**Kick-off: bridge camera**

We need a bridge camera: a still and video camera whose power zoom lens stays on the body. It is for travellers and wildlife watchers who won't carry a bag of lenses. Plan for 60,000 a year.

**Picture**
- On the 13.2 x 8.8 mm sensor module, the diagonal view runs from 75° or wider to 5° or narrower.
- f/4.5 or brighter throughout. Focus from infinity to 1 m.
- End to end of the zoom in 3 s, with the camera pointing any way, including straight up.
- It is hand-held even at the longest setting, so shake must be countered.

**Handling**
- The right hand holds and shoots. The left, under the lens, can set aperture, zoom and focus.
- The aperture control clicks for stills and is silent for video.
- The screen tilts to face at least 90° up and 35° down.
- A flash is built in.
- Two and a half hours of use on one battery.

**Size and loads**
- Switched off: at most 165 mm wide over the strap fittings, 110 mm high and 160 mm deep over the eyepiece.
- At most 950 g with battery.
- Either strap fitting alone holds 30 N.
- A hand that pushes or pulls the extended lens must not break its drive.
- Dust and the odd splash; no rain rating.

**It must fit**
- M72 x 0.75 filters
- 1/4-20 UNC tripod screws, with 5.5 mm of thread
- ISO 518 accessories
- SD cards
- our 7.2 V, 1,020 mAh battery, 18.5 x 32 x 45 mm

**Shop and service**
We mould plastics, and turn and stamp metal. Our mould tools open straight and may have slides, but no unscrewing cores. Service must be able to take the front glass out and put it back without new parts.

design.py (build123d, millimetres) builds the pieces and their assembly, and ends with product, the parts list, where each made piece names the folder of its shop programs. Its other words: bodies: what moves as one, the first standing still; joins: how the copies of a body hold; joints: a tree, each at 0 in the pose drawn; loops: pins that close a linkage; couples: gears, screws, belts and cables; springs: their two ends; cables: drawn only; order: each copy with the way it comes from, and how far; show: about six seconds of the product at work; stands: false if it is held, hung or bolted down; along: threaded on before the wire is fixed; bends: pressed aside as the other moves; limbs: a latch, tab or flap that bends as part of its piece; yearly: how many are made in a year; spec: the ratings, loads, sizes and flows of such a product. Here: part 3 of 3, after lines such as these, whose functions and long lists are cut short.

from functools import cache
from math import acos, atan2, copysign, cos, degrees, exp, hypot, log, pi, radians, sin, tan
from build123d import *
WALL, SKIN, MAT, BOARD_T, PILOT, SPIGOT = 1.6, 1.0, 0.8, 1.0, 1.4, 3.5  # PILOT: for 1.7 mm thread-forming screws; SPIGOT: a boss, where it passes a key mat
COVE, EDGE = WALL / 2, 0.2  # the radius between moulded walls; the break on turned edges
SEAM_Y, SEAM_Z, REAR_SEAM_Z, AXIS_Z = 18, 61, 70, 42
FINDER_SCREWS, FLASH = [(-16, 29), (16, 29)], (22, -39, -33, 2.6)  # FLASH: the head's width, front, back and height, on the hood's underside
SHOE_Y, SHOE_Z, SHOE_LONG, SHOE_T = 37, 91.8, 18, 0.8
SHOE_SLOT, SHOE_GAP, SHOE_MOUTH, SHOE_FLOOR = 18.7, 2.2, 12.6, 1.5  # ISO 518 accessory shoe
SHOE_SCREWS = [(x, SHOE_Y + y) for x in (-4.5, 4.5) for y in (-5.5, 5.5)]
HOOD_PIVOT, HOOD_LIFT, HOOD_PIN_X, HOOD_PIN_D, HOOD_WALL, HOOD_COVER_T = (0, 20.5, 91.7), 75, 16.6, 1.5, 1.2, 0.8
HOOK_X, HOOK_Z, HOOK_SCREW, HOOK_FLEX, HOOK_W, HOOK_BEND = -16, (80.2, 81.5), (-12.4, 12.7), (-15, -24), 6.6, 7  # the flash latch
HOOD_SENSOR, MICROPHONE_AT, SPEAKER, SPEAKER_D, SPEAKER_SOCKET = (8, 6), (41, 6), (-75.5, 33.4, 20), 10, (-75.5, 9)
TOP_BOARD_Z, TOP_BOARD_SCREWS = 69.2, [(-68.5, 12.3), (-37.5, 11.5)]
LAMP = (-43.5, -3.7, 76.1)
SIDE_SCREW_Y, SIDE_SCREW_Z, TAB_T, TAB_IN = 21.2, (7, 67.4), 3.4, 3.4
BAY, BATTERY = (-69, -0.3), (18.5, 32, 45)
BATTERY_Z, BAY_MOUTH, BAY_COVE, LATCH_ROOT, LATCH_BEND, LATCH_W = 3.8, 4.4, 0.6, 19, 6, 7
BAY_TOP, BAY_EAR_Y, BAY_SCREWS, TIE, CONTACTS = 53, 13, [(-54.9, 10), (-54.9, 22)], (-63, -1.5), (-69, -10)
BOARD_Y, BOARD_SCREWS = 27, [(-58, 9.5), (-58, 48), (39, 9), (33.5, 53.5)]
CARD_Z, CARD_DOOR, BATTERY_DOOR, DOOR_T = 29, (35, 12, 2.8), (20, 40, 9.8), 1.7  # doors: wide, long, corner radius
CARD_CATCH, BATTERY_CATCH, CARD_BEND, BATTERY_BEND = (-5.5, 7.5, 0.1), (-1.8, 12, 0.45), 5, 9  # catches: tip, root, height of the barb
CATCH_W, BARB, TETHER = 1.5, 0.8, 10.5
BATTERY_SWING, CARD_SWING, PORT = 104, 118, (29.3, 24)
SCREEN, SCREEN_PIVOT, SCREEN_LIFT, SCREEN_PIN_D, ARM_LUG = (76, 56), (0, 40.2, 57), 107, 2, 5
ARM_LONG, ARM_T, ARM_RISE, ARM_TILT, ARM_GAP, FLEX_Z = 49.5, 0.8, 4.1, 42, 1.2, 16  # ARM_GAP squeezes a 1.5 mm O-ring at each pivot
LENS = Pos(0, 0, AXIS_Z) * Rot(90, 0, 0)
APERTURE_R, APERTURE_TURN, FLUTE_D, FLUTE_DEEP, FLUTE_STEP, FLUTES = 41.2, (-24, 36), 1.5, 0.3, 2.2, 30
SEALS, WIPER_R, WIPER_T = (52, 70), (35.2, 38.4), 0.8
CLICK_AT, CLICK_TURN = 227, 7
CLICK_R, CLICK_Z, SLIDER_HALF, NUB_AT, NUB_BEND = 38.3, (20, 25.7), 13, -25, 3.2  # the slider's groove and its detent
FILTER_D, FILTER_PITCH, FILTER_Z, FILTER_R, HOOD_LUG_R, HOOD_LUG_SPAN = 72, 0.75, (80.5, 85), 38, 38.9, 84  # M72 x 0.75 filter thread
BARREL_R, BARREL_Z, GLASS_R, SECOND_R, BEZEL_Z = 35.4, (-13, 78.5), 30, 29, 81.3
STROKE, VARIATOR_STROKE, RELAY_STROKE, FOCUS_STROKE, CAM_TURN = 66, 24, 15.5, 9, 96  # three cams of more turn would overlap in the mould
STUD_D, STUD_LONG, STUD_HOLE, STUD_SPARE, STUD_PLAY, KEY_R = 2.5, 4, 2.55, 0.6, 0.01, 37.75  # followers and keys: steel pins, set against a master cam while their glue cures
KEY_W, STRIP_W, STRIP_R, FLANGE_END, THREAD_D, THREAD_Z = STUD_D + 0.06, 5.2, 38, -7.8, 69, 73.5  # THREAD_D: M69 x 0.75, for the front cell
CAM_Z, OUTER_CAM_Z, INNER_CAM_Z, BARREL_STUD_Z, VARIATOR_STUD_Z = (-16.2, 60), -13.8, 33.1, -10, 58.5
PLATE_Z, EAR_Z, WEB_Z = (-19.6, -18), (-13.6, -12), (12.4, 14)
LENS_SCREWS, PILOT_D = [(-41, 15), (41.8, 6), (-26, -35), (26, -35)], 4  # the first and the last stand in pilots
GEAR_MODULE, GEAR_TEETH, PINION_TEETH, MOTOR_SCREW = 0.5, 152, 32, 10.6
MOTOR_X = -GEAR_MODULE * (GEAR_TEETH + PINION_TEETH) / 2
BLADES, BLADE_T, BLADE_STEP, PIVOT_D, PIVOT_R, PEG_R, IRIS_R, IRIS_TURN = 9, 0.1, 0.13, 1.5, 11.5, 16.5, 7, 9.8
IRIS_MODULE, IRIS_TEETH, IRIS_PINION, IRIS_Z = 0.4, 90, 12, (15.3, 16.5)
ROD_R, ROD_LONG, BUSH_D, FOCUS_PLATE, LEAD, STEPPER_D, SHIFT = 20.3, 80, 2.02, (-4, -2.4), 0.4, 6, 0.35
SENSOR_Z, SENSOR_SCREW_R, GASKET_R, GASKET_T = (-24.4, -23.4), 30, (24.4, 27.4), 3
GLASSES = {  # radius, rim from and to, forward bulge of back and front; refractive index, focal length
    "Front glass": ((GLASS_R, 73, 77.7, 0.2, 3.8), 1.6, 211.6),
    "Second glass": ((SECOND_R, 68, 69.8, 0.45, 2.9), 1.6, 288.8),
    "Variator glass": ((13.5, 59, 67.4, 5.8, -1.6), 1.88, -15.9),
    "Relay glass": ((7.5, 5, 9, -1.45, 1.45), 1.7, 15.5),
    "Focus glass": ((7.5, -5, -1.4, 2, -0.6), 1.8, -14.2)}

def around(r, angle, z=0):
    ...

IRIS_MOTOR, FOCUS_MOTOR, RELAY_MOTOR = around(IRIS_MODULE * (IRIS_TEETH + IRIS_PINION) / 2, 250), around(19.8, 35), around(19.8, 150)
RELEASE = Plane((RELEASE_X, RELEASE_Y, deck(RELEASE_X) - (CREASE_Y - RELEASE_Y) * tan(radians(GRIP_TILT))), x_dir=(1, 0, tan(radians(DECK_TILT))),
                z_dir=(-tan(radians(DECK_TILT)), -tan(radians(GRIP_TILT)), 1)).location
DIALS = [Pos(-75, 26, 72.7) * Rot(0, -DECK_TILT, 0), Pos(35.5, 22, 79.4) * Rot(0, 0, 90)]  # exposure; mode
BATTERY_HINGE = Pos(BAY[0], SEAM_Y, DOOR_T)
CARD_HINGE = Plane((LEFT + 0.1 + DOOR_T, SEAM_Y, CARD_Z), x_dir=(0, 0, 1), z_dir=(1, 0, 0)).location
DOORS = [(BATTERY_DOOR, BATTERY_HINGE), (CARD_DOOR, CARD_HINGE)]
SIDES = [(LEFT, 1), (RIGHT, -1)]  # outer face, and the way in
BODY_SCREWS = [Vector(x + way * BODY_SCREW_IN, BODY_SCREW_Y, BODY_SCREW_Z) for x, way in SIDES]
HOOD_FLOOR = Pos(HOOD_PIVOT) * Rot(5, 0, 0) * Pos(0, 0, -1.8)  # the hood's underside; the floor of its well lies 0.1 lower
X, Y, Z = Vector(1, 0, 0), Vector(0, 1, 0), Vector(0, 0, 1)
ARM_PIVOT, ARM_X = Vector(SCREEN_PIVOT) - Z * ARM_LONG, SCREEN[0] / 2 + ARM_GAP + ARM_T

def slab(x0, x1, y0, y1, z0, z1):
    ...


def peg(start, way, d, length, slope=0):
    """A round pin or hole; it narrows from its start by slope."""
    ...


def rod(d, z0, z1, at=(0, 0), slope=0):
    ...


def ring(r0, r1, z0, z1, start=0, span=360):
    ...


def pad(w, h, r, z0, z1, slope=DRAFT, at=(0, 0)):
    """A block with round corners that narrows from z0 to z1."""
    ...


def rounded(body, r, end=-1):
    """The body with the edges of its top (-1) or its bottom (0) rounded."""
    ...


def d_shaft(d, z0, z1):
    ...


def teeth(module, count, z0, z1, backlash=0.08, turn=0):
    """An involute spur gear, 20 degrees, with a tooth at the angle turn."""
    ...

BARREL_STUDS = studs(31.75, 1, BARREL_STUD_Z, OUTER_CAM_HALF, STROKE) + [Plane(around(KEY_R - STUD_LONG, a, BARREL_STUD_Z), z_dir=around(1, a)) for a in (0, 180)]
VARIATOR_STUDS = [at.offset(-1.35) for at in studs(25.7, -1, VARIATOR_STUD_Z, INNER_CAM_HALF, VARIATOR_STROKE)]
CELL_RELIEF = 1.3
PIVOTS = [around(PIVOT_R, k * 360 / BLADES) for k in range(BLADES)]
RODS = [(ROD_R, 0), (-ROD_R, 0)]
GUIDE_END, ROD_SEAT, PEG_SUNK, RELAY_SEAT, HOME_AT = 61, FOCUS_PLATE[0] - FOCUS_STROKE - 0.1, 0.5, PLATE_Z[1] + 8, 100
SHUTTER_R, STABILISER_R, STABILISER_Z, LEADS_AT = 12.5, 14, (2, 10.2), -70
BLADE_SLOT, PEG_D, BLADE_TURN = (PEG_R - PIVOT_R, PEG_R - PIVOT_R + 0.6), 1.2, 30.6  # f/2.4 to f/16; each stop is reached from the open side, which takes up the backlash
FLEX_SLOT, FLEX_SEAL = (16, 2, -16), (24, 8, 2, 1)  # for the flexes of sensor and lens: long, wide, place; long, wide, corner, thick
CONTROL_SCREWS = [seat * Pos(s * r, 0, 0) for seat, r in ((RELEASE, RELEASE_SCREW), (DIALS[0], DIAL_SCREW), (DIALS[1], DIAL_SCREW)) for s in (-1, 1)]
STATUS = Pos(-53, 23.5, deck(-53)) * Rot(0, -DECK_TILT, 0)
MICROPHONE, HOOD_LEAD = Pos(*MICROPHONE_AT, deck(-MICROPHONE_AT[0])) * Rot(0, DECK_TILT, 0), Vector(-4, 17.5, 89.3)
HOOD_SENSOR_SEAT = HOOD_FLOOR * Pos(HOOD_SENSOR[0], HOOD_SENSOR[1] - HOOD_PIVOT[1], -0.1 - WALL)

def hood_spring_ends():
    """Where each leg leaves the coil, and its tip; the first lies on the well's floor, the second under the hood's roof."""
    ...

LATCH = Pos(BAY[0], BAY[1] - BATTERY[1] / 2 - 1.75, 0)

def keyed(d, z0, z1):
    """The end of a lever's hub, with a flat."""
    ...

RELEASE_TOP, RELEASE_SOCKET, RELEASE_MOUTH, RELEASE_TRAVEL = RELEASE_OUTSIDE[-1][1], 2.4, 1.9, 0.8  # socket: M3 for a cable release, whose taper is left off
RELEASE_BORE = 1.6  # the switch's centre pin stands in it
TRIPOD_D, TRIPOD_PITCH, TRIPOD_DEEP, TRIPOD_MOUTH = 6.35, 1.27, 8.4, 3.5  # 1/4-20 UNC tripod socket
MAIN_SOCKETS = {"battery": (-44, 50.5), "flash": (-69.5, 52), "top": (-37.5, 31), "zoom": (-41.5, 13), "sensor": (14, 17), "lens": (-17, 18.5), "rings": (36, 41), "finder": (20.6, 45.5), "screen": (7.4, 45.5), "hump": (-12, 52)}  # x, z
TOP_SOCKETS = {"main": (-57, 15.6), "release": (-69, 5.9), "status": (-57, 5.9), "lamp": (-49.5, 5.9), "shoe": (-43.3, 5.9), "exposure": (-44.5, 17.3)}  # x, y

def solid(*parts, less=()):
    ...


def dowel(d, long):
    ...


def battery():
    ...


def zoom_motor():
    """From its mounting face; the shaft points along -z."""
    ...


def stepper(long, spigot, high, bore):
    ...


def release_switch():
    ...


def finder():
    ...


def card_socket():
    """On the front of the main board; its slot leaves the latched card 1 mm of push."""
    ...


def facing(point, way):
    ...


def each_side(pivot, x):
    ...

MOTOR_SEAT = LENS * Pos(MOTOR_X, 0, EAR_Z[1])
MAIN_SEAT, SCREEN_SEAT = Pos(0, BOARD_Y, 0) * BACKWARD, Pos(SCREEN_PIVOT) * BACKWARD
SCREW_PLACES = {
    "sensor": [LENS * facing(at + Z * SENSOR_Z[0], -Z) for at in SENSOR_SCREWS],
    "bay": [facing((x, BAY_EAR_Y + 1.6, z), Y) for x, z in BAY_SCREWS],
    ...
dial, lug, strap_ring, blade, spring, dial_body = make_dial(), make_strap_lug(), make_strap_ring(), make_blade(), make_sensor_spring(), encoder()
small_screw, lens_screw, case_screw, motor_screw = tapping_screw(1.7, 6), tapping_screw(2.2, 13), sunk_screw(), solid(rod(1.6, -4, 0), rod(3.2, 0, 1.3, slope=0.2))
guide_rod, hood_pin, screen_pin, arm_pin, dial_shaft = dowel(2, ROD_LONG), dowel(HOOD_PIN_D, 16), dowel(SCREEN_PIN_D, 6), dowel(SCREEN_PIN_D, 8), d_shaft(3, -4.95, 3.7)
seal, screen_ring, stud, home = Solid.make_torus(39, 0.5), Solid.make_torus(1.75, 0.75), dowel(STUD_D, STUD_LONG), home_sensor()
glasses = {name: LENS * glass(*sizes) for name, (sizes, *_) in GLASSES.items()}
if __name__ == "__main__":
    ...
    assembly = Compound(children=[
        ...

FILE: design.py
        glasses["Relay glass"],  # Relay glass-1
        glasses["Focus glass"],  # Focus glass-1
        LENS * ring(IRIS_R + 0.2, SHUTTER_R, STABILISER_Z[1] + 0.05, WEB_Z[0]),  # Shutter-1
        LENS * solid(ring(9.8 + SHIFT + 0.02, STABILISER_R, *STABILISER_Z), ring(9.1, 11, STABILISER_Z[0], 2.98)),  # Stabiliser-1

        LENS * solid(ring(8.6 + SHIFT + 0.02, 9.8, 3, 9.5), ring(7.9, 9.4, 3, 3.98)),  # Yaw carriage-1
        LENS * solid(ring(7.52, 8.6, 4, 9.5), ring(7.2, 8, 4, 4.85)),  # Pitch carriage-1
        *[LENS * at * home for at in (Pos(12.3, 0, STABILISER_Z[0]), Rot(0, 0, HOME_AT) * Pos(21.6, 0, WEB_Z[0]))],  # Home sensor
        LENS * Pos(0, 0, SENSOR_Z[1]) * solid(slab(-12, 12, -10, 10, 0, 6), less=[slab(-6.6, 6.6, -4.4, 4.4, 5.5, 6)]),  # Image sensor-1
        LENS * slab(STRIP_R, STRIP_R + 0.3, 0.1 - STRIP_W / 2, STRIP_W / 2 - 0.1, EAR_Z[1], 74.5),  # Ring sensors-1
        *[LENS * Pos(0, 0, z) * seal for z in SEALS],  # Ring seal
        *[LENS * Pos(*at, PLATE_Z[1] - 0.4) * guide_rod for at in RODS],  # Guide rod
        MOTOR_SEAT * zoom_motor(),  # Zoom motor-1
        MOTOR_SEAT * d_shaft(3, -5.8, 5.95),  # Zoom shaft-1
        LENS * Pos(FOCUS_MOTOR + Z * WEB_Z[0]) * stepper(8, 3, 1.4, 2),  # Focus motor-1
        LENS * rod(2, -14.5, WEB_Z[0], FOCUS_MOTOR),  # Focus screw-1
        LENS * Pos(FOCUS_MOTOR + Z * (FOCUS_PLATE[0] + 3)) * ring(1, 1.5, -3, 0),  # Focus nut-1
        LENS * Pos(RELAY_MOTOR + Z * RELAY_SEAT) * stepper(8, 3, 1.4, 2),  # Relay motor-1
        LENS * rod(2, RELAY_SEAT - 6, WEB_Z[1] + RELAY_STROKE, RELAY_MOTOR),  # Relay screw-1
        LENS * Pos(RELAY_MOTOR) * ring(1, 2, WEB_Z[0] - 5, WEB_Z[1]),  # Relay nut-1
        LENS * Pos(IRIS_MOTOR + Z * WEB_Z[0]) * stepper(14, 3, 1.5, 1.5),  # Iris motor-1
        LENS * Pos(IRIS_MOTOR) * solid(rod(1.5, 5, IRIS_Z[1]), teeth(IRIS_MODULE, IRIS_PINION, *IRIS_Z, 0.06, 10)),  # Iris pinion-1
        *[seat * dial_body for seat in DIALS],  # Dial encoder
        *[seat * dial_shaft for seat in DIALS],  # Encoder shaft
        RELEASE * release_switch(),  # Release switch-1
        RELEASE * solid(rod(9.5, -1.85, -3.65), less=[keyed(7.44, 0, -4)]),  # Power rotor-1
        RELEASE * solid(rod(7.5, -3.85, -5.65), less=[keyed(5.14, 0, -6)]),  # Zoom rotor-1
        RELEASE * solid(rod(5, -5.75, -8.05), less=[rod(3.04, 0, -7.4), rod(RELEASE_BORE, 0, -9)]),  # Release plunger-1

        RELEASE * dowel(RELEASE_BORE - 0.1, 11).moved(Pos(0, 0, -8.05)),  # Release pin-1
        STATUS * pad(20, 14, 1, -0.5, 0.3, 0),  # Status display-1
        SCREEN_SEAT * rounded(pad(SCREEN[0] - 3.5, SCREEN[1] - 10.5, 1, -1.8, 3.1, 0, (0, SCREEN[1] / 2 - 0.5)), COVE, 0),  # Screen-1
        finder(),  # Finder-1
        HOOD_FLOOR * slab(-FLASH[0] / 2, FLASH[0] / 2, *FLASH[1:3], 0, FLASH[3]),  # Flash head-1
        card_socket(),  # Card socket-1

        HOOD_SENSOR_SEAT * solid(rod(2.7, 0, WALL - 0.1), pad(5, 5, 0.5, 0, -0.8, 0)),  # Hood sensor-1
        MICROPHONE * pad(5, 9, 1, -0.5, 0.6, 0),  # Microphone-1
        peg(SPEAKER, -Y, SPEAKER_D, 2.5),  # Speaker-1
        Pos(BAY[0], 9.5, BAY_TOP) * pad(17, 11, 3, 0, 10, 0),  # Flash charger-1
        Pos(0, SHOE_Y, SHOE_Z + SHOE_T) * solid(pad(16.8, SHOE_LONG - 0.4, 0.5, 0, SHOE_FLOOR, 0), less=[rod(3.6, 0, 2, (x, y - SHOE_Y)) for x, y in SHOE_SCREWS]),  # Shoe contacts-1
        facing(Vector(LAMP) + Y * 4.6, -Y) * solid(slab(-1.5, 1.5, -0.25, 0.25, -2.8, 0), rod(3.8, 0, 1), rod(3, 1, 3.7), rod(3, 3.7, 5.15, slope=0.9)),  # Focus lamp-1
        Pos(*BAY, BATTERY_Z) * battery(),  # Battery-1
        Pos(*CONTACTS, BAY_TOP) * solid(pad(7.96, 3.96, 0.4, 1, -1.1, 0), pad(10, 6, 0.5, -1.1, -2, 0), *(rod(1.5, -2, BATTERY_Z + BATTERY[2] - BAY_TOP, (x, 0)) for x in (-2.5, 0, 2.5))),  # Battery contacts-1
        *[at * hood_pin for at in each_side(HOOD_PIVOT, HOOD_PIN_X - 11.4)],  # Hood pin
        *[at * screen_pin for at in each_side(SCREEN_PIVOT, ARM_X - 5.7)],  # Screen pin
        *[at * arm_pin for at in each_side(ARM_PIVOT, ARM_X - 1.7)],  # Arm pin
        *[at * screen_ring for at in each_side(SCREEN_PIVOT, ARM_X - ARM_T - ARM_GAP / 2) + each_side(ARM_PIVOT, ARM_X + ARM_GAP / 2)],  # Screen ring
        *[LENS * facing((*at, PLATE_Z[0]), -Z) * lens_screw for at in LENS_SCREWS],  # Lens screw
        *[facing(at, Y) * lens_screw for at in BODY_SCREWS],  # Body screw
        *[LENS * facing((MOTOR_X, s * MOTOR_SCREW, EAR_Z[0]), -Z) * motor_screw for s in (-1, 1)],  # Motor screw
        *[at * small_screw for places in SCREW_PLACES.values() for at in places],  # Screw
        *[at * case_screw for at in CONTROL_SCREWS + [facing((x, SIDE_SCREW_Y, z), X * -way) for x, way in SIDES for z in SIDE_SCREW_Z] + [facing((*HOOK_SCREW, HOOK_Z[0]), -Z)]],  # Case screw
    ])

BLACK = "#232426 plastic"
MADE = {
    ("PC", BLACK): ["Front shell", "Top cover", "Rear cover", "Flash hood", "Screen frame", "Dial", "Zoom lever", "Sleeve", "Index ring", "Spacer ring", "End ring", "Front barrel",
                    "Baffle", "Variator frame", "Relay frame", "Focus frame", "Iris cover", "Flash cover"],
    ("PC-ABS", BLACK): ["Battery box"],
    ("PA6-GF30", BLACK): ["Battery door", "Card door"],
    ("PET", "black plastic"): ["Slot cover"],
    ("foam", "black rubber"): ["Sensor gasket", "Flex seal"],
    ("felt", "black felt"): ["Wiper"],
    ("PC-ABS", "blue plastic"): ["Battery latch"],
    ("PBT-GF30", "black plastic"): ["Cam barrel", "Guide barrel"],
    ("acetal (POM)", "black plastic"): ["Zoom gear", "Iris ring", "Click slider", "Flash latch"],
    ("PA6", BLACK): ["Power lever"],
    ("zinc", "chrome"): ["Strap lug"],
    ("PA6", "white plastic"): ["Zoom pinion"],
    ("acrylic", "clear"): ["Lamp window"],
    ("rubber EPDM", "black rubber"): ["Grip skin", "Eyecup", "Port flap"],
    ("silicone", "black rubber"): ["Top keys", "Rear keys"],
    ("aluminium 6061-T6", "black anodised"): ["Aperture ring", "Zoom ring", "Focus ring", "Filter ring", "Bezel"],
    ("aluminium 5052-H32", "aluminium"): ["Sensor plate"],
    ("stainless steel 303", "stainless steel"): ["Release button", "Tripod socket"],
    ("stainless steel 304", "stainless steel"): ["Shoe", "Sensor spring", "Focus spring", "Ejector spring", "Screen arm"],
    ("stainless spring steel 301", "stainless steel"): ["Strap ring", "Click leaf", "Hood spring"],
    ("spring steel", "blackened steel"): ["Iris blade"],
    ("FR4", "green"): ["Main board", "Top board"]}
BOUGHT = {  # name: what is ordered, material, finish, grams
    **{name: (f"coated lens group, {2 * sizes[0]:g} mm across, focal length {focal} mm, index {index}", "glass", "clear", grams) for (name, (sizes, index, focal)), grams in zip(GLASSES.items(), (58, 30, 12, 3, 1.5))},
    "Shutter": ("leaf shutter unit, 14 mm opening, 0.4 A coil", "PC", "black plastic", 3),
    **{name: ("voice coil lens shift unit, two axes on balls and springs, with gyro and driver, 3.3 V", "PC", "black plastic", grams) for name, grams in (("Stabiliser", 10), ("Yaw carriage", 2), ("Pitch carriage", 2))},
    "Home sensor": ("photo-interrupter, 3.3 V", "PC", "black plastic", 0.1),
    "Hood sensor": ("reflective proximity switch, 3.3 V", "PC", "black plastic", 0.1),
    "Microphone": ("stereo MEMS microphone module with grille, 3.3 V", "PC", "black plastic", 0.2),
    "Speaker": ("micro speaker 10 mm, 8 ohm, 0.3 W", "PC", "black plastic", 0.5),
    "Image sensor": ("CMOS sensor module 13.2 x 8.8 mm, 20 Mpixel, four MIPI lanes, with infrared filter, 3.3 V 0.5 W", "glass", "black plastic", 10),
    "Ring sensors": ("flex strip with reflective encoders: 4-bit absolute for the aperture ring, incremental for zoom and focus rings, barrel home; 3.3 V", "PET", "black plastic", 0.25),
    **{name: ("worm gear motor 6 V, 40 rpm, 0.09 Nm, self-locking, with pulse sensor and an output clutch that slips at 0.12 Nm", "steel", "steel", grams) for name, grams in (("Zoom motor", 15), ("Zoom shaft", 0.6))},
    **{name: ("stepper motor 6 mm, 0.2 A, with M2 x 19 lead screw", "steel", "steel", grams) for name, grams in (("Focus motor", 2), ("Focus screw", 0.6))},
    **{name: ("stepper motor 6 mm, 0.2 A, with M2 x 38 lead screw", "steel", "steel", grams) for name, grams in (("Relay motor", 2), ("Relay screw", 1))},
    "Relay nut": ("sprung anti-backlash lead nut M2", "brass", "brass", 0.5),
    "Guide rod": ("ground guide rod 2 h6 x 80, blackened", "stainless steel 420", "blackened steel", 2),
    "Iris motor": ("geared stepper motor 6 mm, 25:1, 0.2 A, with 12-tooth pinion", "steel", "steel", 3),
    "Iris pinion": ("geared stepper motor 6 mm, 25:1, 0.2 A, with 12-tooth pinion", "brass", "brass", 0.3),
    "Dial encoder": ("absolute rotary position switch with detents, resistor-coded, 3 mm D shaft", "PBT-GF30", "black plastic", 1.5),
    "Encoder shaft": ("absolute rotary position switch with detents, resistor-coded, 3 mm D shaft", "steel", "steel", 0.4),
    **{name: ("coaxial release switch: two-stage push 1.5 N and 3.5 N, centre pin for a cable release, self-centring zoom, detented power", "PBT-GF30", "black plastic", grams)
       for name, grams in (("Release switch", 2), ("Power rotor", 0.2), ("Zoom rotor", 0.2), ("Release plunger", 0.1), ("Release pin", 0.1))},
    "Status display": ("segment LCD 20 x 14 mm, 3.3 V", "glass", "grey glass", 1),
    "Screen": ("TFT display module 3 inch, MIPI, 3.3 V 0.4 W", "glass", "black glass", 32),
    "Card socket": ("push-push SD card socket, surface-mounted, 3.3 V", "steel", "steel", 3),
    "Finder": ("OLED viewfinder module with eyepiece, MIPI, 3.3 V 0.2 W", "PC", "black plastic", 18),
    "Flash head": ("xenon flash tube with trigger coil, reflector and prism window", "glass", "white plastic", 2),
    "Flash charger": ("potted flash charger module with capacitor, 7.2 V", "PBT-GF30", "black plastic", 6),
    "Focus lamp": ("orange T-1 LED, 20 mA, legs clipped", "acrylic", "clear", 0.1),
    "Shoe contacts": ("accessory shoe contact block", "PBT-GF30", "black plastic", 1),
    "Battery": ("lithium-ion battery pack 7.2 V 1020 mAh with protection and thermistor", "PC", "black plastic", 57),
    "Battery contacts": ("spring-pin battery connector, 3 poles, 2 A", "PBT-GF30", "black plastic", 0.5),
    "Case screw": ("countersunk cross-recess screw for plastics 1.7 x 5", "steel", "blackened steel", 0.1)}
STANDARD = {"Ring seal": "ORING 77x1",  # silicone of 40 Shore A, greased, so that a control ring turns with 0.1 Nm
            "Screen ring": "ORING 2x1.5",  # dry friction washers, NBR of 90 Shore A
            "Motor screw": "ISO7045 M1.6x4",  # with a locking patch
            "Follower": "ISO2338 2.5x4",  # hardened stainless; cams, slots and rods are greased
            "Hood pin": "ISO2338 1.5x16", "Screen pin": "ISO2338 2x6", "Arm pin": "ISO2338 2x8", "Focus nut": "INSERT M2x3", "Lens screw": "TAPPING 2.2x13", "Body screw": "TAPPING 2.2x13", "Screw": "TAPPING 1.7x6"}


def thread(male, d, pitch, start, end):
    return {"male": male, "d": d, "pitch": pitch, "from": list(start), "to": list(end)}


pieces = {name: {"folder": name.lower().replace(" ", "_"), "material": material, "finish": finish} for (material, finish), names in MADE.items() for name in names}
pieces |= {name: dict(zip(("bought", "material", "finish", "grams"), row)) for name, row in BOUGHT.items()} | {name: {"bought": size} for name, size in STANDARD.items()}
pieces["Ring seal"]["material"] = "silicone"
pieces["Click leaf"]["flexible"] = True
pieces["Case screw"]["threads"] = [thread(True, 1.7, -0.6, (0, 0, -0.85), (0, 0, -5))]
pieces["Focus screw"]["threads"] = [thread(True, 2, LEAD, FOCUS_MOTOR + Z * 4, FOCUS_MOTOR - Z * 14.5)]
pieces["Relay screw"]["threads"] = [thread(True, 2, LEAD, RELAY_MOTOR + Z * (RELAY_SEAT + 2), RELAY_MOTOR + Z * (WEB_Z[1] + RELAY_STROKE))]
pieces["Relay nut"]["threads"] = [thread(False, 2, LEAD, (0, 0, WEB_Z[0] - 5), (0, 0, WEB_Z[1]))]
pieces["Front barrel"]["threads"] = [thread(False, THREAD_D, FILTER_PITCH, (0, 0, BARREL_Z[1]), (0, 0, THREAD_Z - 0.3))]
pieces["Zoom motor"]["threads"] = [thread(False, 1.6, 0.35, (0, s * MOTOR_SCREW, 0), (0, s * MOTOR_SCREW, 3.4)) for s in (-1, 1)]
pieces["Filter ring"]["threads"] = [thread(False, FILTER_D, FILTER_PITCH, (0, 0, FILTER_Z[1]), (0, 0, BEZEL_Z + 1.2)), thread(True, THREAD_D, FILTER_PITCH, (0, 0, THREAD_Z), (0, 0, BARREL_Z[1] - CELL_RELIEF))]
pieces["Tripod socket"]["threads"] = [thread(False, TRIPOD_D, TRIPOD_PITCH, (0, 0, 0), (0, 0, 6))]


def one(*names):
    return [f"{name}-1" for name in names]


def many(name, *numbers):
    return [f"{name}-{k}" for k in numbers]


def screws(use):
    before = sum(len(SCREW_PLACES[k]) for k in list(SCREW_PLACES)[:list(SCREW_PLACES).index(use)])
    return many("Screw", *range(before + 1, before + 1 + len(SCREW_PLACES[use])))


def joint(name, kind, moves, at, axis, span=None, on="body", **more):
    return {"name": name, "type": kind, "on": on, "moves": moves, "at": list(at), "axis": list(axis), **({"range": list(span)} if span else {}), **more}


def limb(name, piece, box, root, axis, bend):
    return {"name": name, "of": f"{piece}-1", "box": box, "at": list(root.position), "axis": list(axis), "range": [0, bend]}


def catch(name, piece, size, hinge, tip, root, bend):
    return limb(name, piece, [[tip - 0.5, -size[1] - 1, -2], [root[0], CATCH_W + 1 - size[1], 3]], hinge * Pos(root[0], root[1] - size[1], -DOOR_T / 2), -up(hinge), bend)


def put(copies, way=None, travel=0, **more):
    return {"put": one(copies) if isinstance(copies, str) else copies, **({"from": list(way), "travel": travel} if way else {}), **more}


def group(name, *steps):
    return {"group": name, "steps": list(steps)}


def on_lens(point):
    return (LENS * Pos(*point)).position


def up(seat):
    return Plane(seat).z_dir


def pinned(frame, seats, way):
    return [put([name], on_lens(at.z_dir * way) - CENTRE, 8) for name, at in zip(FOLLOWERS[frame], seats)]


def leads(*points, on=(), d=0.5):
    """Supply and return side by side. on: the bodies that the first points move with. A cable's other cores aren't drawn"""
    points = [Vector(p) for p in points]
    ways = [(points[min(k + 1, len(points) - 1)] - points[max(k - 1, 0)]).normalized() for k in range(len(points))]
    return [{"d": d, "finish": f"{colour} plastic", "through": [[on[k] if k < len(on) else "body", list(p + Vector(side, 0, side)), list(way)] for k, (p, way) in enumerate(zip(points, ways))]}
            for colour, side in (("red", d / 2), ("black", -d / 2))]


MAIN = {name: (x, BOARD_Y - 1, z) for name, (x, z) in MAIN_SOCKETS.items()}
TOP = {name: (x, y, TOP_BOARD_Z - 1) for name, (x, y) in TOP_SOCKETS.items()}


def looped(name, *points):
    """A service loop, folded behind the sensor plate: the back lies open beside the body while the sockets are latched."""
    return [*((x, 25.7, z) for x, z in points), MAIN[name]]


def round_stabiliser(start):
    return [around(STABILISER_R + 1.4, a, 5) for a in range(start, LEADS_AT, -25)]


def relay_leads(*points):
    """From a part on the relay frame, clear of the light, into a loop that pays out the relay's stroke."""
    loop = [around(18.5, a, z) for a, z in ((LEADS_AT - 5, 1), (-45, -3), (-30, -9), (-55, -14))]
    return leads(*map(on_lens, (*points, *loop)), *LENS_TAIL, on=["relay"] * (len(points) + 1))


LENS_TAIL = [on_lens((-4, FLEX_SLOT[2], -17)), on_lens((-4, FLEX_SLOT[2], SENSOR_Z[0] - 0.3)), *looped("lens", (-4, 19), (-8, 8), (-30, 8), (-32, 12), (-17, 12))]
OVER_LENS, RINGS_TAIL = [(-22, 24, 78), (-31, 23.5, 68)], [(43, 12, AXIS_Z - 2), (43, 22, AXIS_Z - 4), *looped("rings", (38, 16), (34, 14), (36, 28), (41, 36))]
HUMP_TAIL = [(6, 24, 81), *looped("hump", (12, 66), (-16, 66), (-16, 61), (-9, 59))]
CABLES = [
    *leads((*CONTACTS, BAY_TOP + 1), (-66, -9, 56), (-58, -2, 56), (-56, 10, 57), (-55, 21, 54), (-53, 22.5, 28), (-48, 22.5, 28), (-47, 21, 58), MAIN["battery"], d=1),  # AWG 26
    *leads((BAY[0], 15, 56), (-68, 21, 40), (-64, 21, 40), (-66, 22, 59), MAIN["flash"]),
    *leads((HOOD_FLOOR * Pos(-4, FLASH[2], 1.6)).position, (-4, 14, 91.3), HOOD_LEAD, (-5, 18, 85), (-14, 22, 82), *OVER_LENS, (-48, 20, 62), (BAY[0] + 8.5, 9.5, 58), on=["hood", "hood"], d=0.9),  # rated 1 kV
    *leads(MOTOR_SEAT.position + (0, -4.6, -22), (-46, 10, 13), (-48, 21, 16), (-46, 22, 34), (-43, 22, 32), (-41.5, 22, 7), MAIN["zoom"]),
    *relay_leads(around(STABILISER_R, LEADS_AT, 6)), *relay_leads(*(around(r, LEADS_AT, 11.3) for r in (SHUTTER_R, STABILISER_R + 1.4))),
    *relay_leads(FOCUS_MOTOR + Z * 5, *round_stabiliser(20)), *relay_leads(IRIS_MOTOR + Z * 2),
    *relay_leads(around(14, 0, 1), *round_stabiliser(-20)), *relay_leads(around(23, HOME_AT - 4, 11.8), *round_stabiliser(80)),
    *leads(on_lens(RELAY_MOTOR + Z * (RELAY_SEAT - 2)), on_lens((-15, -10, -15)), *LENS_TAIL),
    *leads(on_lens((4, -10, -22)), on_lens((4, FLEX_SLOT[2], -22.5)), on_lens((4, FLEX_SLOT[2], SENSOR_Z[0] - 0.3)), *looped("sensor", (4, 19), (4, 7), (32, 7), (32, 11), (14, 11))),
    *leads(on_lens((STRIP_R + 0.3, 0, -8)), *RINGS_TAIL),
    *leads((0, SCREEN_PIVOT[1] - 1.8, SCREEN_PIVOT[2] - 7), (0, 36.5, 46), (0, 36.5, FLEX_Z + 2), (0, 34, FLEX_Z - 0.5), (0, 33, 6), (0, 30, 6), (0, 32.5, 40), (6, 31, 58), (7, 27.5, 60), (7, 25.7, 57), MAIN["screen"], on=["screen", "screen arm", "screen arm"]),
    *leads(Vector(SPEAKER) - (0, 2.5, 3), (SPEAKER[0], 29.6, 14.5), (SPEAKER_SOCKET[0], BOARD_Y + BOARD_T + 1, SPEAKER_SOCKET[1])),
    *leads((8, 26.5, 73), *looped("finder", (12, 68), (34, 66), (34, 61), (21, 59))),
    *leads(TOP["main"], (-57, 21, 65), (-51, 22, 40), (-44, 23, 31), MAIN["top"]),
    *leads((RELEASE * Pos(0, 0, -9.8)).position, (-67, -6, 61), (-69, 1, 64), TOP["release"]),
    *leads((STATUS * Pos(0, 0, -0.5)).position, (-53, 23.5, 67), (-56, 12, 64.5), TOP["status"]),
    *leads(Vector(LAMP) + Y * 7, (-47, 1, 73), (-48.5, 0.8, 68), TOP["lamp"]),
    *leads((0, SHOE_Y, SHOE_Z + SHOE_T), (0, SHOE_Y, 88), (-2, 26, 87.5), *OVER_LENS, (-42, 14, 64.5), TOP["shoe"]),
    *leads((DIALS[0] * Pos(0, 0, -6)).position, (-70, 24, 64.5), (-46, 24, 66), TOP["exposure"]),
    *leads((DIALS[1] * Pos(0, 0, -6)).position, (31, 23.5, 71), (22, 24, 78), *HUMP_TAIL),
    *leads((MICROPHONE * Pos(0, 0, -0.5)).position, (40, 6, 76), (28, 14, 77), (20, 22, 80), *HUMP_TAIL),
    *leads((HOOD_SENSOR_SEAT * Pos(0, 0, -0.8)).position, (8, 14, 84), *HUMP_TAIL)]
AHEAD, CENTRE, ZOOM_TURN = -Y, on_lens((0, 0, 0)), CAM_TURN * GEAR_TEETH / PINION_TEETH
BLADE_NAMES = many("Iris blade", *range(1, BLADES + 1))
FOLLOWERS = {"Front barrel": many("Follower", *range(1, 9)), "Variator frame": many("Follower", *range(9, 15))}

HOOK_PIVOT = Pos(HOOK_FLEX[0], HOOK_SCREW[1], sum(HOOK_Z) / 2)

product = {
    "name": "Bridge camera", "yearly": 60000, "stands": False, "pieces": pieces,  # it is used in the hand; set down, it rests on its base and its lens

    "bodies": {
        "body": one("Front shell"), "pinion": one("Zoom pinion", "Zoom shaft"), "cam": one("Cam barrel", "Zoom gear"),
        "barrel": one("Front barrel", "Filter ring", "Bezel", "Front glass", "Second glass") + FOLLOWERS["Front barrel"], "variator": one("Variator frame", "Variator glass") + FOLLOWERS["Variator frame"],
        "relay screw": one("Relay screw"), "relay": one("Relay frame", "Relay nut", "Iris cover", "Iris motor", "Focus motor", "Shutter", "Stabiliser") + many("Home sensor", 1, 2),
        "yaw carriage": one("Yaw carriage"), "pitch carriage": one("Pitch carriage", "Relay glass"),
        "lead screw": one("Focus screw"), "focus frame": one("Focus frame", "Focus glass", "Focus nut"), "release pin": one("Release pin"),
        "iris pinion": one("Iris pinion"), "iris ring": one("Iris ring"), **{name.lower(): [name] for name in BLADE_NAMES},
        "aperture ring": one("Aperture ring"), "zoom ring": one("Zoom ring"), "focus ring": one("Focus ring"), "click slider": one("Click slider"),
        "release": one("Release button", "Release plunger"), "zoom lever": one("Zoom lever", "Zoom rotor"), "power lever": one("Power lever", "Power rotor"),
        "exposure dial": one("Dial", "Encoder shaft"), "mode dial": ["Dial-2", "Encoder shaft-2"], "hood": one("Flash hood", "Flash head", "Flash cover"),
        "screen arm": one("Screen arm"), "screen": one("Screen frame", "Screen") + many("Screen pin", 1, 2) + many("Screen ring", 1, 2),
        "battery door": one("Battery door"), "card door": one("Card door"), "battery": one("Battery")},
    "joins": [
        *[[*one(a, b), "glue"] for a, b in (
            ("Grip skin", "Front shell"), ("Lamp window", "Top cover"), ("Focus lamp", "Lamp window"), ("Status display", "Top cover"), ("Microphone", "Top cover"), ("Speaker", "Rear cover"), ("Hood sensor", "Top cover"), ("Screen", "Screen frame"),
            ("Flash head", "Flash hood"), ("Flash cover", "Flash hood"), ("Flash charger", "Battery box"), ("Battery latch", "Battery box"), ("Ejector spring", "Battery box"), ("Shoe contacts", "Shoe"), ("Battery contacts", "Battery box"),
            ("Index ring", "Sleeve"), ("Spacer ring", "Sleeve"), ("End ring", "Sleeve"), ("Ring sensors", "Sleeve"), ("Slot cover", "Sleeve"), ("Click leaf", "Sleeve"), ("Bezel", "Filter ring"), ("Front glass", "Filter ring"), ("Second glass", "Filter ring"),
            ("Variator glass", "Variator frame"), ("Focus glass", "Focus frame"), ("Relay glass", "Pitch carriage"), ("Home sensor", "Stabiliser"), ("Baffle", "Guide barrel"), ("Relay motor", "Guide barrel"),
            *((name, "Relay frame") for name in ("Stabiliser", "Shutter", "Iris cover", "Iris motor", "Focus motor", "Relay nut")), ("Image sensor", "Sensor plate"), ("Sensor gasket", "Sensor plate"), ("Flex seal", "Sensor plate"),
            ("Zoom lever", "Zoom rotor"), ("Power lever", "Power rotor"), ("Release button", "Release plunger"), ("Zoom pinion", "Zoom shaft"))],  # a feeler gauge sets the end play of what turns beside a glued piece
        [*one("Filter ring", "Front barrel"), "glue"],  # three beads of neutral-cure silicone in the thread's relief lock the front cell; they shear for service
        *[[*one(a, b), "press"] for a, b in (("Tripod socket", "Front shell"), ("Focus nut", "Focus frame"))],  # both are knurled, and go in hot
        *[[name, f"{frame}-1", "glue"] for frame, names in FOLLOWERS.items() for name in names],
        *[row for k in (1, 2) for row in ([f"Dial-{k}", f"Encoder shaft-{k}", "glue"], [f"Guide rod-{k}", "Guide barrel-1", "glue"], [f"Hood pin-{k}", "Top cover-1", "glue"],
                                          [f"Screen pin-{k}", "Screen frame-1", "glue"], [f"Arm pin-{k}", "Rear cover-1", "glue"], [f"Strap ring-{k}", f"Strap lug-{k}", "linked"])],
        [*one("Card socket", "Main board"), "glue"],  # soldered
        ["Home sensor-2", "Relay frame-1", "glue"], [*one("Port flap", "Rear cover"), "snap"], [*one("Eyecup", "Finder"), "snap"]],
    "joints": [
        joint("zoom", "hinge", "pinion", MOTOR_SEAT.position, Y, (0, ZOOM_TURN), holds_by=one("Zoom motor", "Zoom shaft")),
        joint("cam", "hinge", "cam", CENTRE, AHEAD, (0, CAM_TURN)),
        joint("barrel", "screw", "barrel", CENTRE, Y, (0, CAM_TURN), on="cam", pitch=-360 * STROKE / CAM_TURN),
        joint("variator", "screw", "variator", CENTRE, Y, (0, CAM_TURN), on="cam", pitch=360 * VARIATOR_STROKE / CAM_TURN),
        joint("relay drive", "hinge", "relay screw", on_lens(RELAY_MOTOR), Y, (0, 360 * RELAY_STROKE / LEAD)),
        joint("relay", "slide", "relay", on_lens(RODS[1]), AHEAD, (0, RELAY_STROKE)),
        joint("yaw", "slide", "yaw carriage", CENTRE, X, (-SHIFT, SHIFT), on="relay", holds_by=one("Stabiliser", "Yaw carriage")),
        joint("pitch", "slide", "pitch carriage", CENTRE, Z, (-SHIFT, SHIFT), on="yaw carriage", holds_by=one("Yaw carriage", "Pitch carriage")),
        joint("focus", "hinge", "lead screw", on_lens(FOCUS_MOTOR), AHEAD, (0, 360 * FOCUS_STROKE / LEAD), on="relay"),
        joint("focus frame", "slide", "focus frame", on_lens(RODS[0]), Y, (0, FOCUS_STROKE), on="relay"),
        joint("iris", "hinge", "iris pinion", on_lens(IRIS_MOTOR), Y, (0, IRIS_TURN * IRIS_TEETH / IRIS_PINION), on="relay", holds_by=one("Iris motor", "Iris pinion")),
        joint("iris ring", "hinge", "iris ring", CENTRE, AHEAD, (0, IRIS_TURN), on="relay"),
        *[joint(name.lower(), "hinge", name.lower(), on_lens(at + Z * WEB_Z[1]), AHEAD, (0, BLADE_TURN), on="relay") for name, at in zip(BLADE_NAMES, PIVOTS)],
        # The three rings only give signals; the code stripes in their bores are print, and left off
        joint("aperture ring", "hinge", "aperture ring", CENTRE, AHEAD, APERTURE_TURN, holds_by=one("Click leaf", "Aperture ring")),
        joint("zoom ring", "hinge", "zoom ring", CENTRE, AHEAD, holds_by=["Ring seal-1", "Zoom ring-1"]),
        joint("focus ring", "hinge", "focus ring", CENTRE, AHEAD, holds_by=["Ring seal-2", "Focus ring-1"]),
        joint("click", "hinge", "click slider", CENTRE, Y, (0, CLICK_TURN), after={"click nub": NUB_BEND}, holds_by=["click nub", "Sleeve-1"]),
        joint("release", "slide", "release", RELEASE.position, -up(RELEASE), (0, RELEASE_TRAVEL), holds_by=one("Release switch", "Release plunger")),
        joint("cable release", "slide", "release pin", RELEASE.position, -up(RELEASE), (0, RELEASE_TRAVEL), holds_by=one("Release switch", "Release pin")),
        joint("zoom lever", "hinge", "zoom lever", RELEASE.position, up(RELEASE), (-20, 20), holds_by=one("Release switch", "Zoom rotor")),
        joint("power", "hinge", "power lever", RELEASE.position, -up(RELEASE), (0, 30), holds_by=one("Release switch", "Power rotor")),
        *[joint(name, "hinge", name, seat.position, up(seat), holds_by=[f"Dial encoder-{k}", f"Encoder shaft-{k}"]) for k, name, seat in zip((1, 2), ("exposure dial", "mode dial"), DIALS)],
        joint("flash", "hinge", "hood", HOOD_PIVOT, -X, (0, HOOD_LIFT), after={"flash key": HOOK_BEND}, holds_by=["flash key", "Flash cover-1"]),
        joint("screen arm", "hinge", "screen arm", ARM_PIVOT, -X, (0, ARM_TILT), holds_by=["Screen ring-3", "Screen arm-1"]),
        joint("screen", "hinge", "screen", SCREEN_PIVOT, X, (0, SCREEN_LIFT), on="screen arm", holds_by=one("Screen ring", "Screen arm")),
        joint("battery door", "hinge", "battery door", BATTERY_HINGE.position, X, (0, BATTERY_SWING), after={"battery catch": BATTERY_BEND}, holds_by=["battery catch", "Front shell-1"], lifted=True),
        joint("card door", "hinge", "card door", CARD_HINGE.position, Z, (0, CARD_SWING), after={"card catch": CARD_BEND}, holds_by=["card catch", "Rear cover-1"]),
        joint("battery", "slide", "battery", (*BAY, 20), -Z, (0, 50), after={"battery catch": BATTERY_BEND, "battery door": BATTERY_SWING, "battery latch": LATCH_BEND}, comes_out=True, holds_by=["Battery-1", "battery latch"], lifted=True)],
    "limbs": [
        catch("battery catch", "Battery door", *DOORS[0], BATTERY_CATCH[0], (5.6, 2.4), BATTERY_BEND),  # its strip bends all the way round the door's end
        catch("card catch", "Card door", *DOORS[1], CARD_CATCH[0], (CARD_CATCH[1] - 0.3, CATCH_W / 2), CARD_BEND),
        limb("battery latch", "Battery latch", [[-LATCH_W, -2, 0], [LATCH_W, 3, LATCH_ROOT - 0.2]], LATCH * Pos(0, -0.85, LATCH_ROOT - 0.2), -X, LATCH_BEND),
        limb("flash key", "Flash latch", [[-36, 3, 79], [HOOK_FLEX[0], 17, 92]], HOOK_PIVOT, -Y, HOOK_BEND),
        limb("click nub", "Click slider", [[33, -19, 19], [40, -9.1, 23]], LENS * Pos(around(38.8, CLICK_AT - 13.4, CLICK_Z[0] + 0.75)), CENTRE - on_lens(around(1, CLICK_AT - 13.4)), NUB_BEND)],
    "bends": [one("Click leaf", "Aperture ring"), one("Click leaf", "Click slider")],
    "springs": [
        {"copy": "Focus spring-1", "from": ["focus frame", list(on_lens((*RODS[0], FOCUS_PLATE[1])))], "to": ["relay", list(on_lens((*RODS[0], WEB_Z[0])))]},
        {"copy": "Hood spring-1", "from": ["body", list(hood_spring_ends()[0][1])], "to": ["hood", list(hood_spring_ends()[1][1])]}],
    "couples": [
        {"follows": "cam", "drive": "zoom", "ratio": PINION_TEETH / GEAR_TEETH, "between": one("Zoom gear", "Zoom pinion")},
        {"follows": "relay", "drive": "relay drive", "ratio": LEAD / 360, "between": one("Relay nut", "Relay screw")},
        {"follows": "focus frame", "drive": "focus", "ratio": LEAD / 360, "between": one("Focus nut", "Focus screw")},
        {"follows": "iris ring", "drive": "iris", "ratio": IRIS_PINION / IRIS_TEETH, "between": one("Iris ring", "Iris pinion")}],
    "loops": [{"between": [name.lower(), "iris ring"], "type": "slot", "at": list(on_lens(at * (PEG_R / PIVOT_R) + Z * WEB_Z[1])), "axis": list(AHEAD), "along": list(on_lens(at / PIVOT_R) - CENTRE)}
              for name, at in zip(BLADE_NAMES, PIVOTS)] + [
        {"between": ["body", frame], "type": "slot", "at": list(on_lens((r, 0, z))), "axis": list(X), "along": list(Y)} for frame, r, z in (("barrel", KEY_R - 0.4, BARREL_STUD_Z), ("variator", ROD_R, VARIATOR_STUD_Z + 1))],
    "cables": CABLES,
    "spec": {"volts": 7.2, "watts": 2.8, "run_hours": 2.5, "size": [None, None, 97], "mates": [["Filter ring-1", "M72x0.75"], ["Tripod socket-1", "1/4-20"]],
             "work": [{"drive": "zoom", "by": "motor", "out": "barrel", "travel": STROKE, "newtons": 2, "rated": 90}]},
    "order": [
        group("focus frame", put("Focus frame"), put("Focus nut", AHEAD, 12), put("Focus glass", AHEAD, 12)),
        group("variator", put("Variator frame"), put("Variator glass", AHEAD, 15), *pinned("Variator frame", VARIATOR_STUDS, -1)),
        group("barrel", put("Front barrel"), *pinned("Front barrel", BARREL_STUDS, 1)),
        group("cam", put("Cam barrel"), put(["@variator"], AHEAD, 12, lead=360 * VARIATOR_STROKE / CAM_TURN, at=list(CENTRE))),
        group("stabiliser", put(one("Stabiliser", "Yaw carriage", "Pitch carriage")), put("Relay glass", AHEAD, 10), put("Home sensor", Y, 10)),
        group("sensor", put("Sensor plate"), put("Image sensor", AHEAD, 10), put("Sensor gasket", AHEAD, 10), put("Flex seal", Y, 10)),
        # The steppers turn their screws to draw the frames in
        group("relay", put("Relay frame"), put("Relay nut", Y, 10), *[put([name], AHEAD, 10) for name in BLADE_NAMES], put("Iris ring", AHEAD, 10), put("Iris cover", AHEAD, 10),
              put(one("Iris motor", "Iris pinion"), on_lens(IRIS_MOTOR.normalized()) - CENTRE, 12), put("Shutter", Y, 15), put(["@stabiliser"], Y, 15), put(["Home sensor-2"], Y, 10),
              put(one("Focus motor", "Focus screw"), Y, 20), put("Focus spring", Y, 20), put(["@focus frame"], Y, 25)),
        group("core", put("Guide barrel"), put(one("Relay motor", "Relay screw"), AHEAD, 85), put(["@relay"], AHEAD, 80), put("Zoom gear", AHEAD, 85), put(["@cam"], AHEAD, 85), put(many("Guide rod", 1, 2), AHEAD, 90), put("Baffle", AHEAD, 12),
              put(["@barrel"], AHEAD, 85, lead=-360 * STROKE / CAM_TURN, at=list(CENTRE)), put(many("Sensor spring", 1, 2, 3), Y, 10), put(["@sensor"], Y, 15), put(screws("sensor"), Y, 10)),
        group("sleeve", put("Sleeve"), put("Ring sensors", X, 10), put("Slot cover", -X, 10), put(one("Zoom motor", "Zoom shaft"), AHEAD, 100), put(many("Motor screw", 1, 2), Y, 10)),
        group("front group", put("Filter ring"), put("Second glass", AHEAD, 20), put("Front glass", AHEAD, 20), put("Bezel", AHEAD, 10)),
        group("bay", put("Battery box"), put("Battery contacts", -Z, 55), put("Ejector spring", -Z, 55), put("Flash charger", Z, 10), put("Battery latch", AHEAD, 10)),
        group("hood", put("Flash hood"), put("Flash head", -Z, 10), put("Hood spring", -Z, 10), put("Flash cover", -Z, 10)),
        group("top", put("Top cover"), put("Lamp window", AHEAD, 30), put("Focus lamp", Y, 6, path=[[0, 6, 0], [0, 0, -30]]), put("Status display", up(STATUS), 25),
              put("Microphone", up(MICROPHONE), 25), put("Hood sensor", -Z, 30), put("Flash latch", -Z, 35), put(["Case screw-11"], -Z, 30),
              put(one("Release switch", "Power rotor", "Zoom rotor", "Release plunger", "Release pin"), -Z, 35), *[put([f"Dial encoder-{k}", f"Encoder shaft-{k}"], -Z, 35) for k in (1, 2)],
              *[put(many("Case screw", 2 * k + 1, 2 * k + 2), up(seat), 25) for k, seat in enumerate((RELEASE, *DIALS))],
              *[put(name, up(RELEASE), 30) for name in ("Power lever", "Zoom lever", "Release button")], *[put([f"Dial-{k}"], up(seat), 25) for k, seat in zip((1, 2), DIALS)],
              put("Top keys", -Z, 40), put("Top board", -Z, 25), put(screws("top board"), -Z, 25), put("Shoe", Z, 10), put("Shoe contacts", Y, 25), put(screws("shoe"), Z, 15),
              put("Finder", -Z, 40), put(screws("finder"), -Z, 35), put(["@hood"], Z, 15), put(["Hood pin-1"], -X, 80), put(["Hood pin-2"], X, 40)),
        group("screen", put("Screen frame"), put("Screen", Y, 10), put("Screen arm", AHEAD, 15), put(many("Screen ring", 1, 2), Y, 10), put("Screen pin", -X, 15), put(["Screen pin-2"], X, 15)),
        group("main board", put("Main board"), put("Card socket", AHEAD, 10)),
        group("back", put("Rear cover"), put("Speaker", AHEAD, 25), put("Rear keys", AHEAD, 25), put(["@main board"], AHEAD, 15), put(screws("main board"), AHEAD, 20), put(many("Strap lug", 1, 2), AHEAD, 10), put(screws("lugs"), AHEAD, 10),
              put("Card door", AHEAD, 20), put(["@screen"], Y, 20), put(many("Screen ring", 3, 4), Y, 10), put("Arm pin", path=[[-9, 0, 0], [0, 20, 0]]), put(["Arm pin-2"], X, 20), put("Port flap", X, 10)),
        put("Front shell"), put("Tripod socket", path=[[0, 0, 4], [0, 25, 0]]), put(["@sleeve"], Y, 110), put(["@core"], Y, 110), put(many("Lens screw", 1, 2, 3, 4), Y, 25), put("Zoom pinion", Y, 20),
        # The seals are stretched over the sleeve
        *[put(name, on_lens(around(1, CLICK_AT)) - CENTRE, 15) for name in ("Click leaf", "Click slider")], put("Index ring", AHEAD, 65), put("Aperture ring", AHEAD, 55), put("Spacer ring", AHEAD, 45),
        put("Ring seal", in_place="threaded"), put("Zoom ring", AHEAD, 45), put(["Ring seal-2"], in_place="threaded"), put("Focus ring", AHEAD, 25), put("Wiper", AHEAD, 10), put("End ring", AHEAD, 10), put(["@front group"], AHEAD, 20),
        put(["@bay"], Y, 50), put(screws("bay"), Y, 20), put("Grip skin", AHEAD, 110), put(["@top"], Z, 45), put(screws("tie"), -Z, 60), put("Battery", -Z, 55), put("Battery door", path=[[0, 1, 0], [0, 0, -10]]),
        put(["@back"], Y, 40), put(many("Body screw", 1, 2), Y, 35), put(many("Case screw", 7, 8), -X, 15), put(many("Case screw", 9, 10), X, 15), put("Eyecup", Y, 10), put(many("Strap ring", 1, 2), in_place="opened")],
    "show": [{"move": {"power": 30}, "seconds": 0.4}, {"move": {"zoom lever": 20}, "seconds": 0.3}, {"move": {"zoom": ZOOM_TURN, "relay drive": 360 * 14.9 / LEAD, "zoom ring": 60}, "seconds": 2.6},
             {"move": {"zoom lever": 0, "flash key": HOOK_BEND}, "seconds": 0.2}, {"move": {"flash": HOOD_LIFT, "aperture ring": APERTURE_TURN[1], "iris": 50, "screen": 45}, "seconds": 0.8},
             {"move": {"release": RELEASE_TRAVEL, "focus": 360 * 2.9 / LEAD, "focus ring": 30}, "seconds": 0.5}, {"light": True, "seconds": 0.3},
             {"move": {"release": 0, "flash": 0, "iris": 0, "screen": 0}, "seconds": 0.8}, {"move": {"flash key": 0}, "seconds": 0.1}],
}
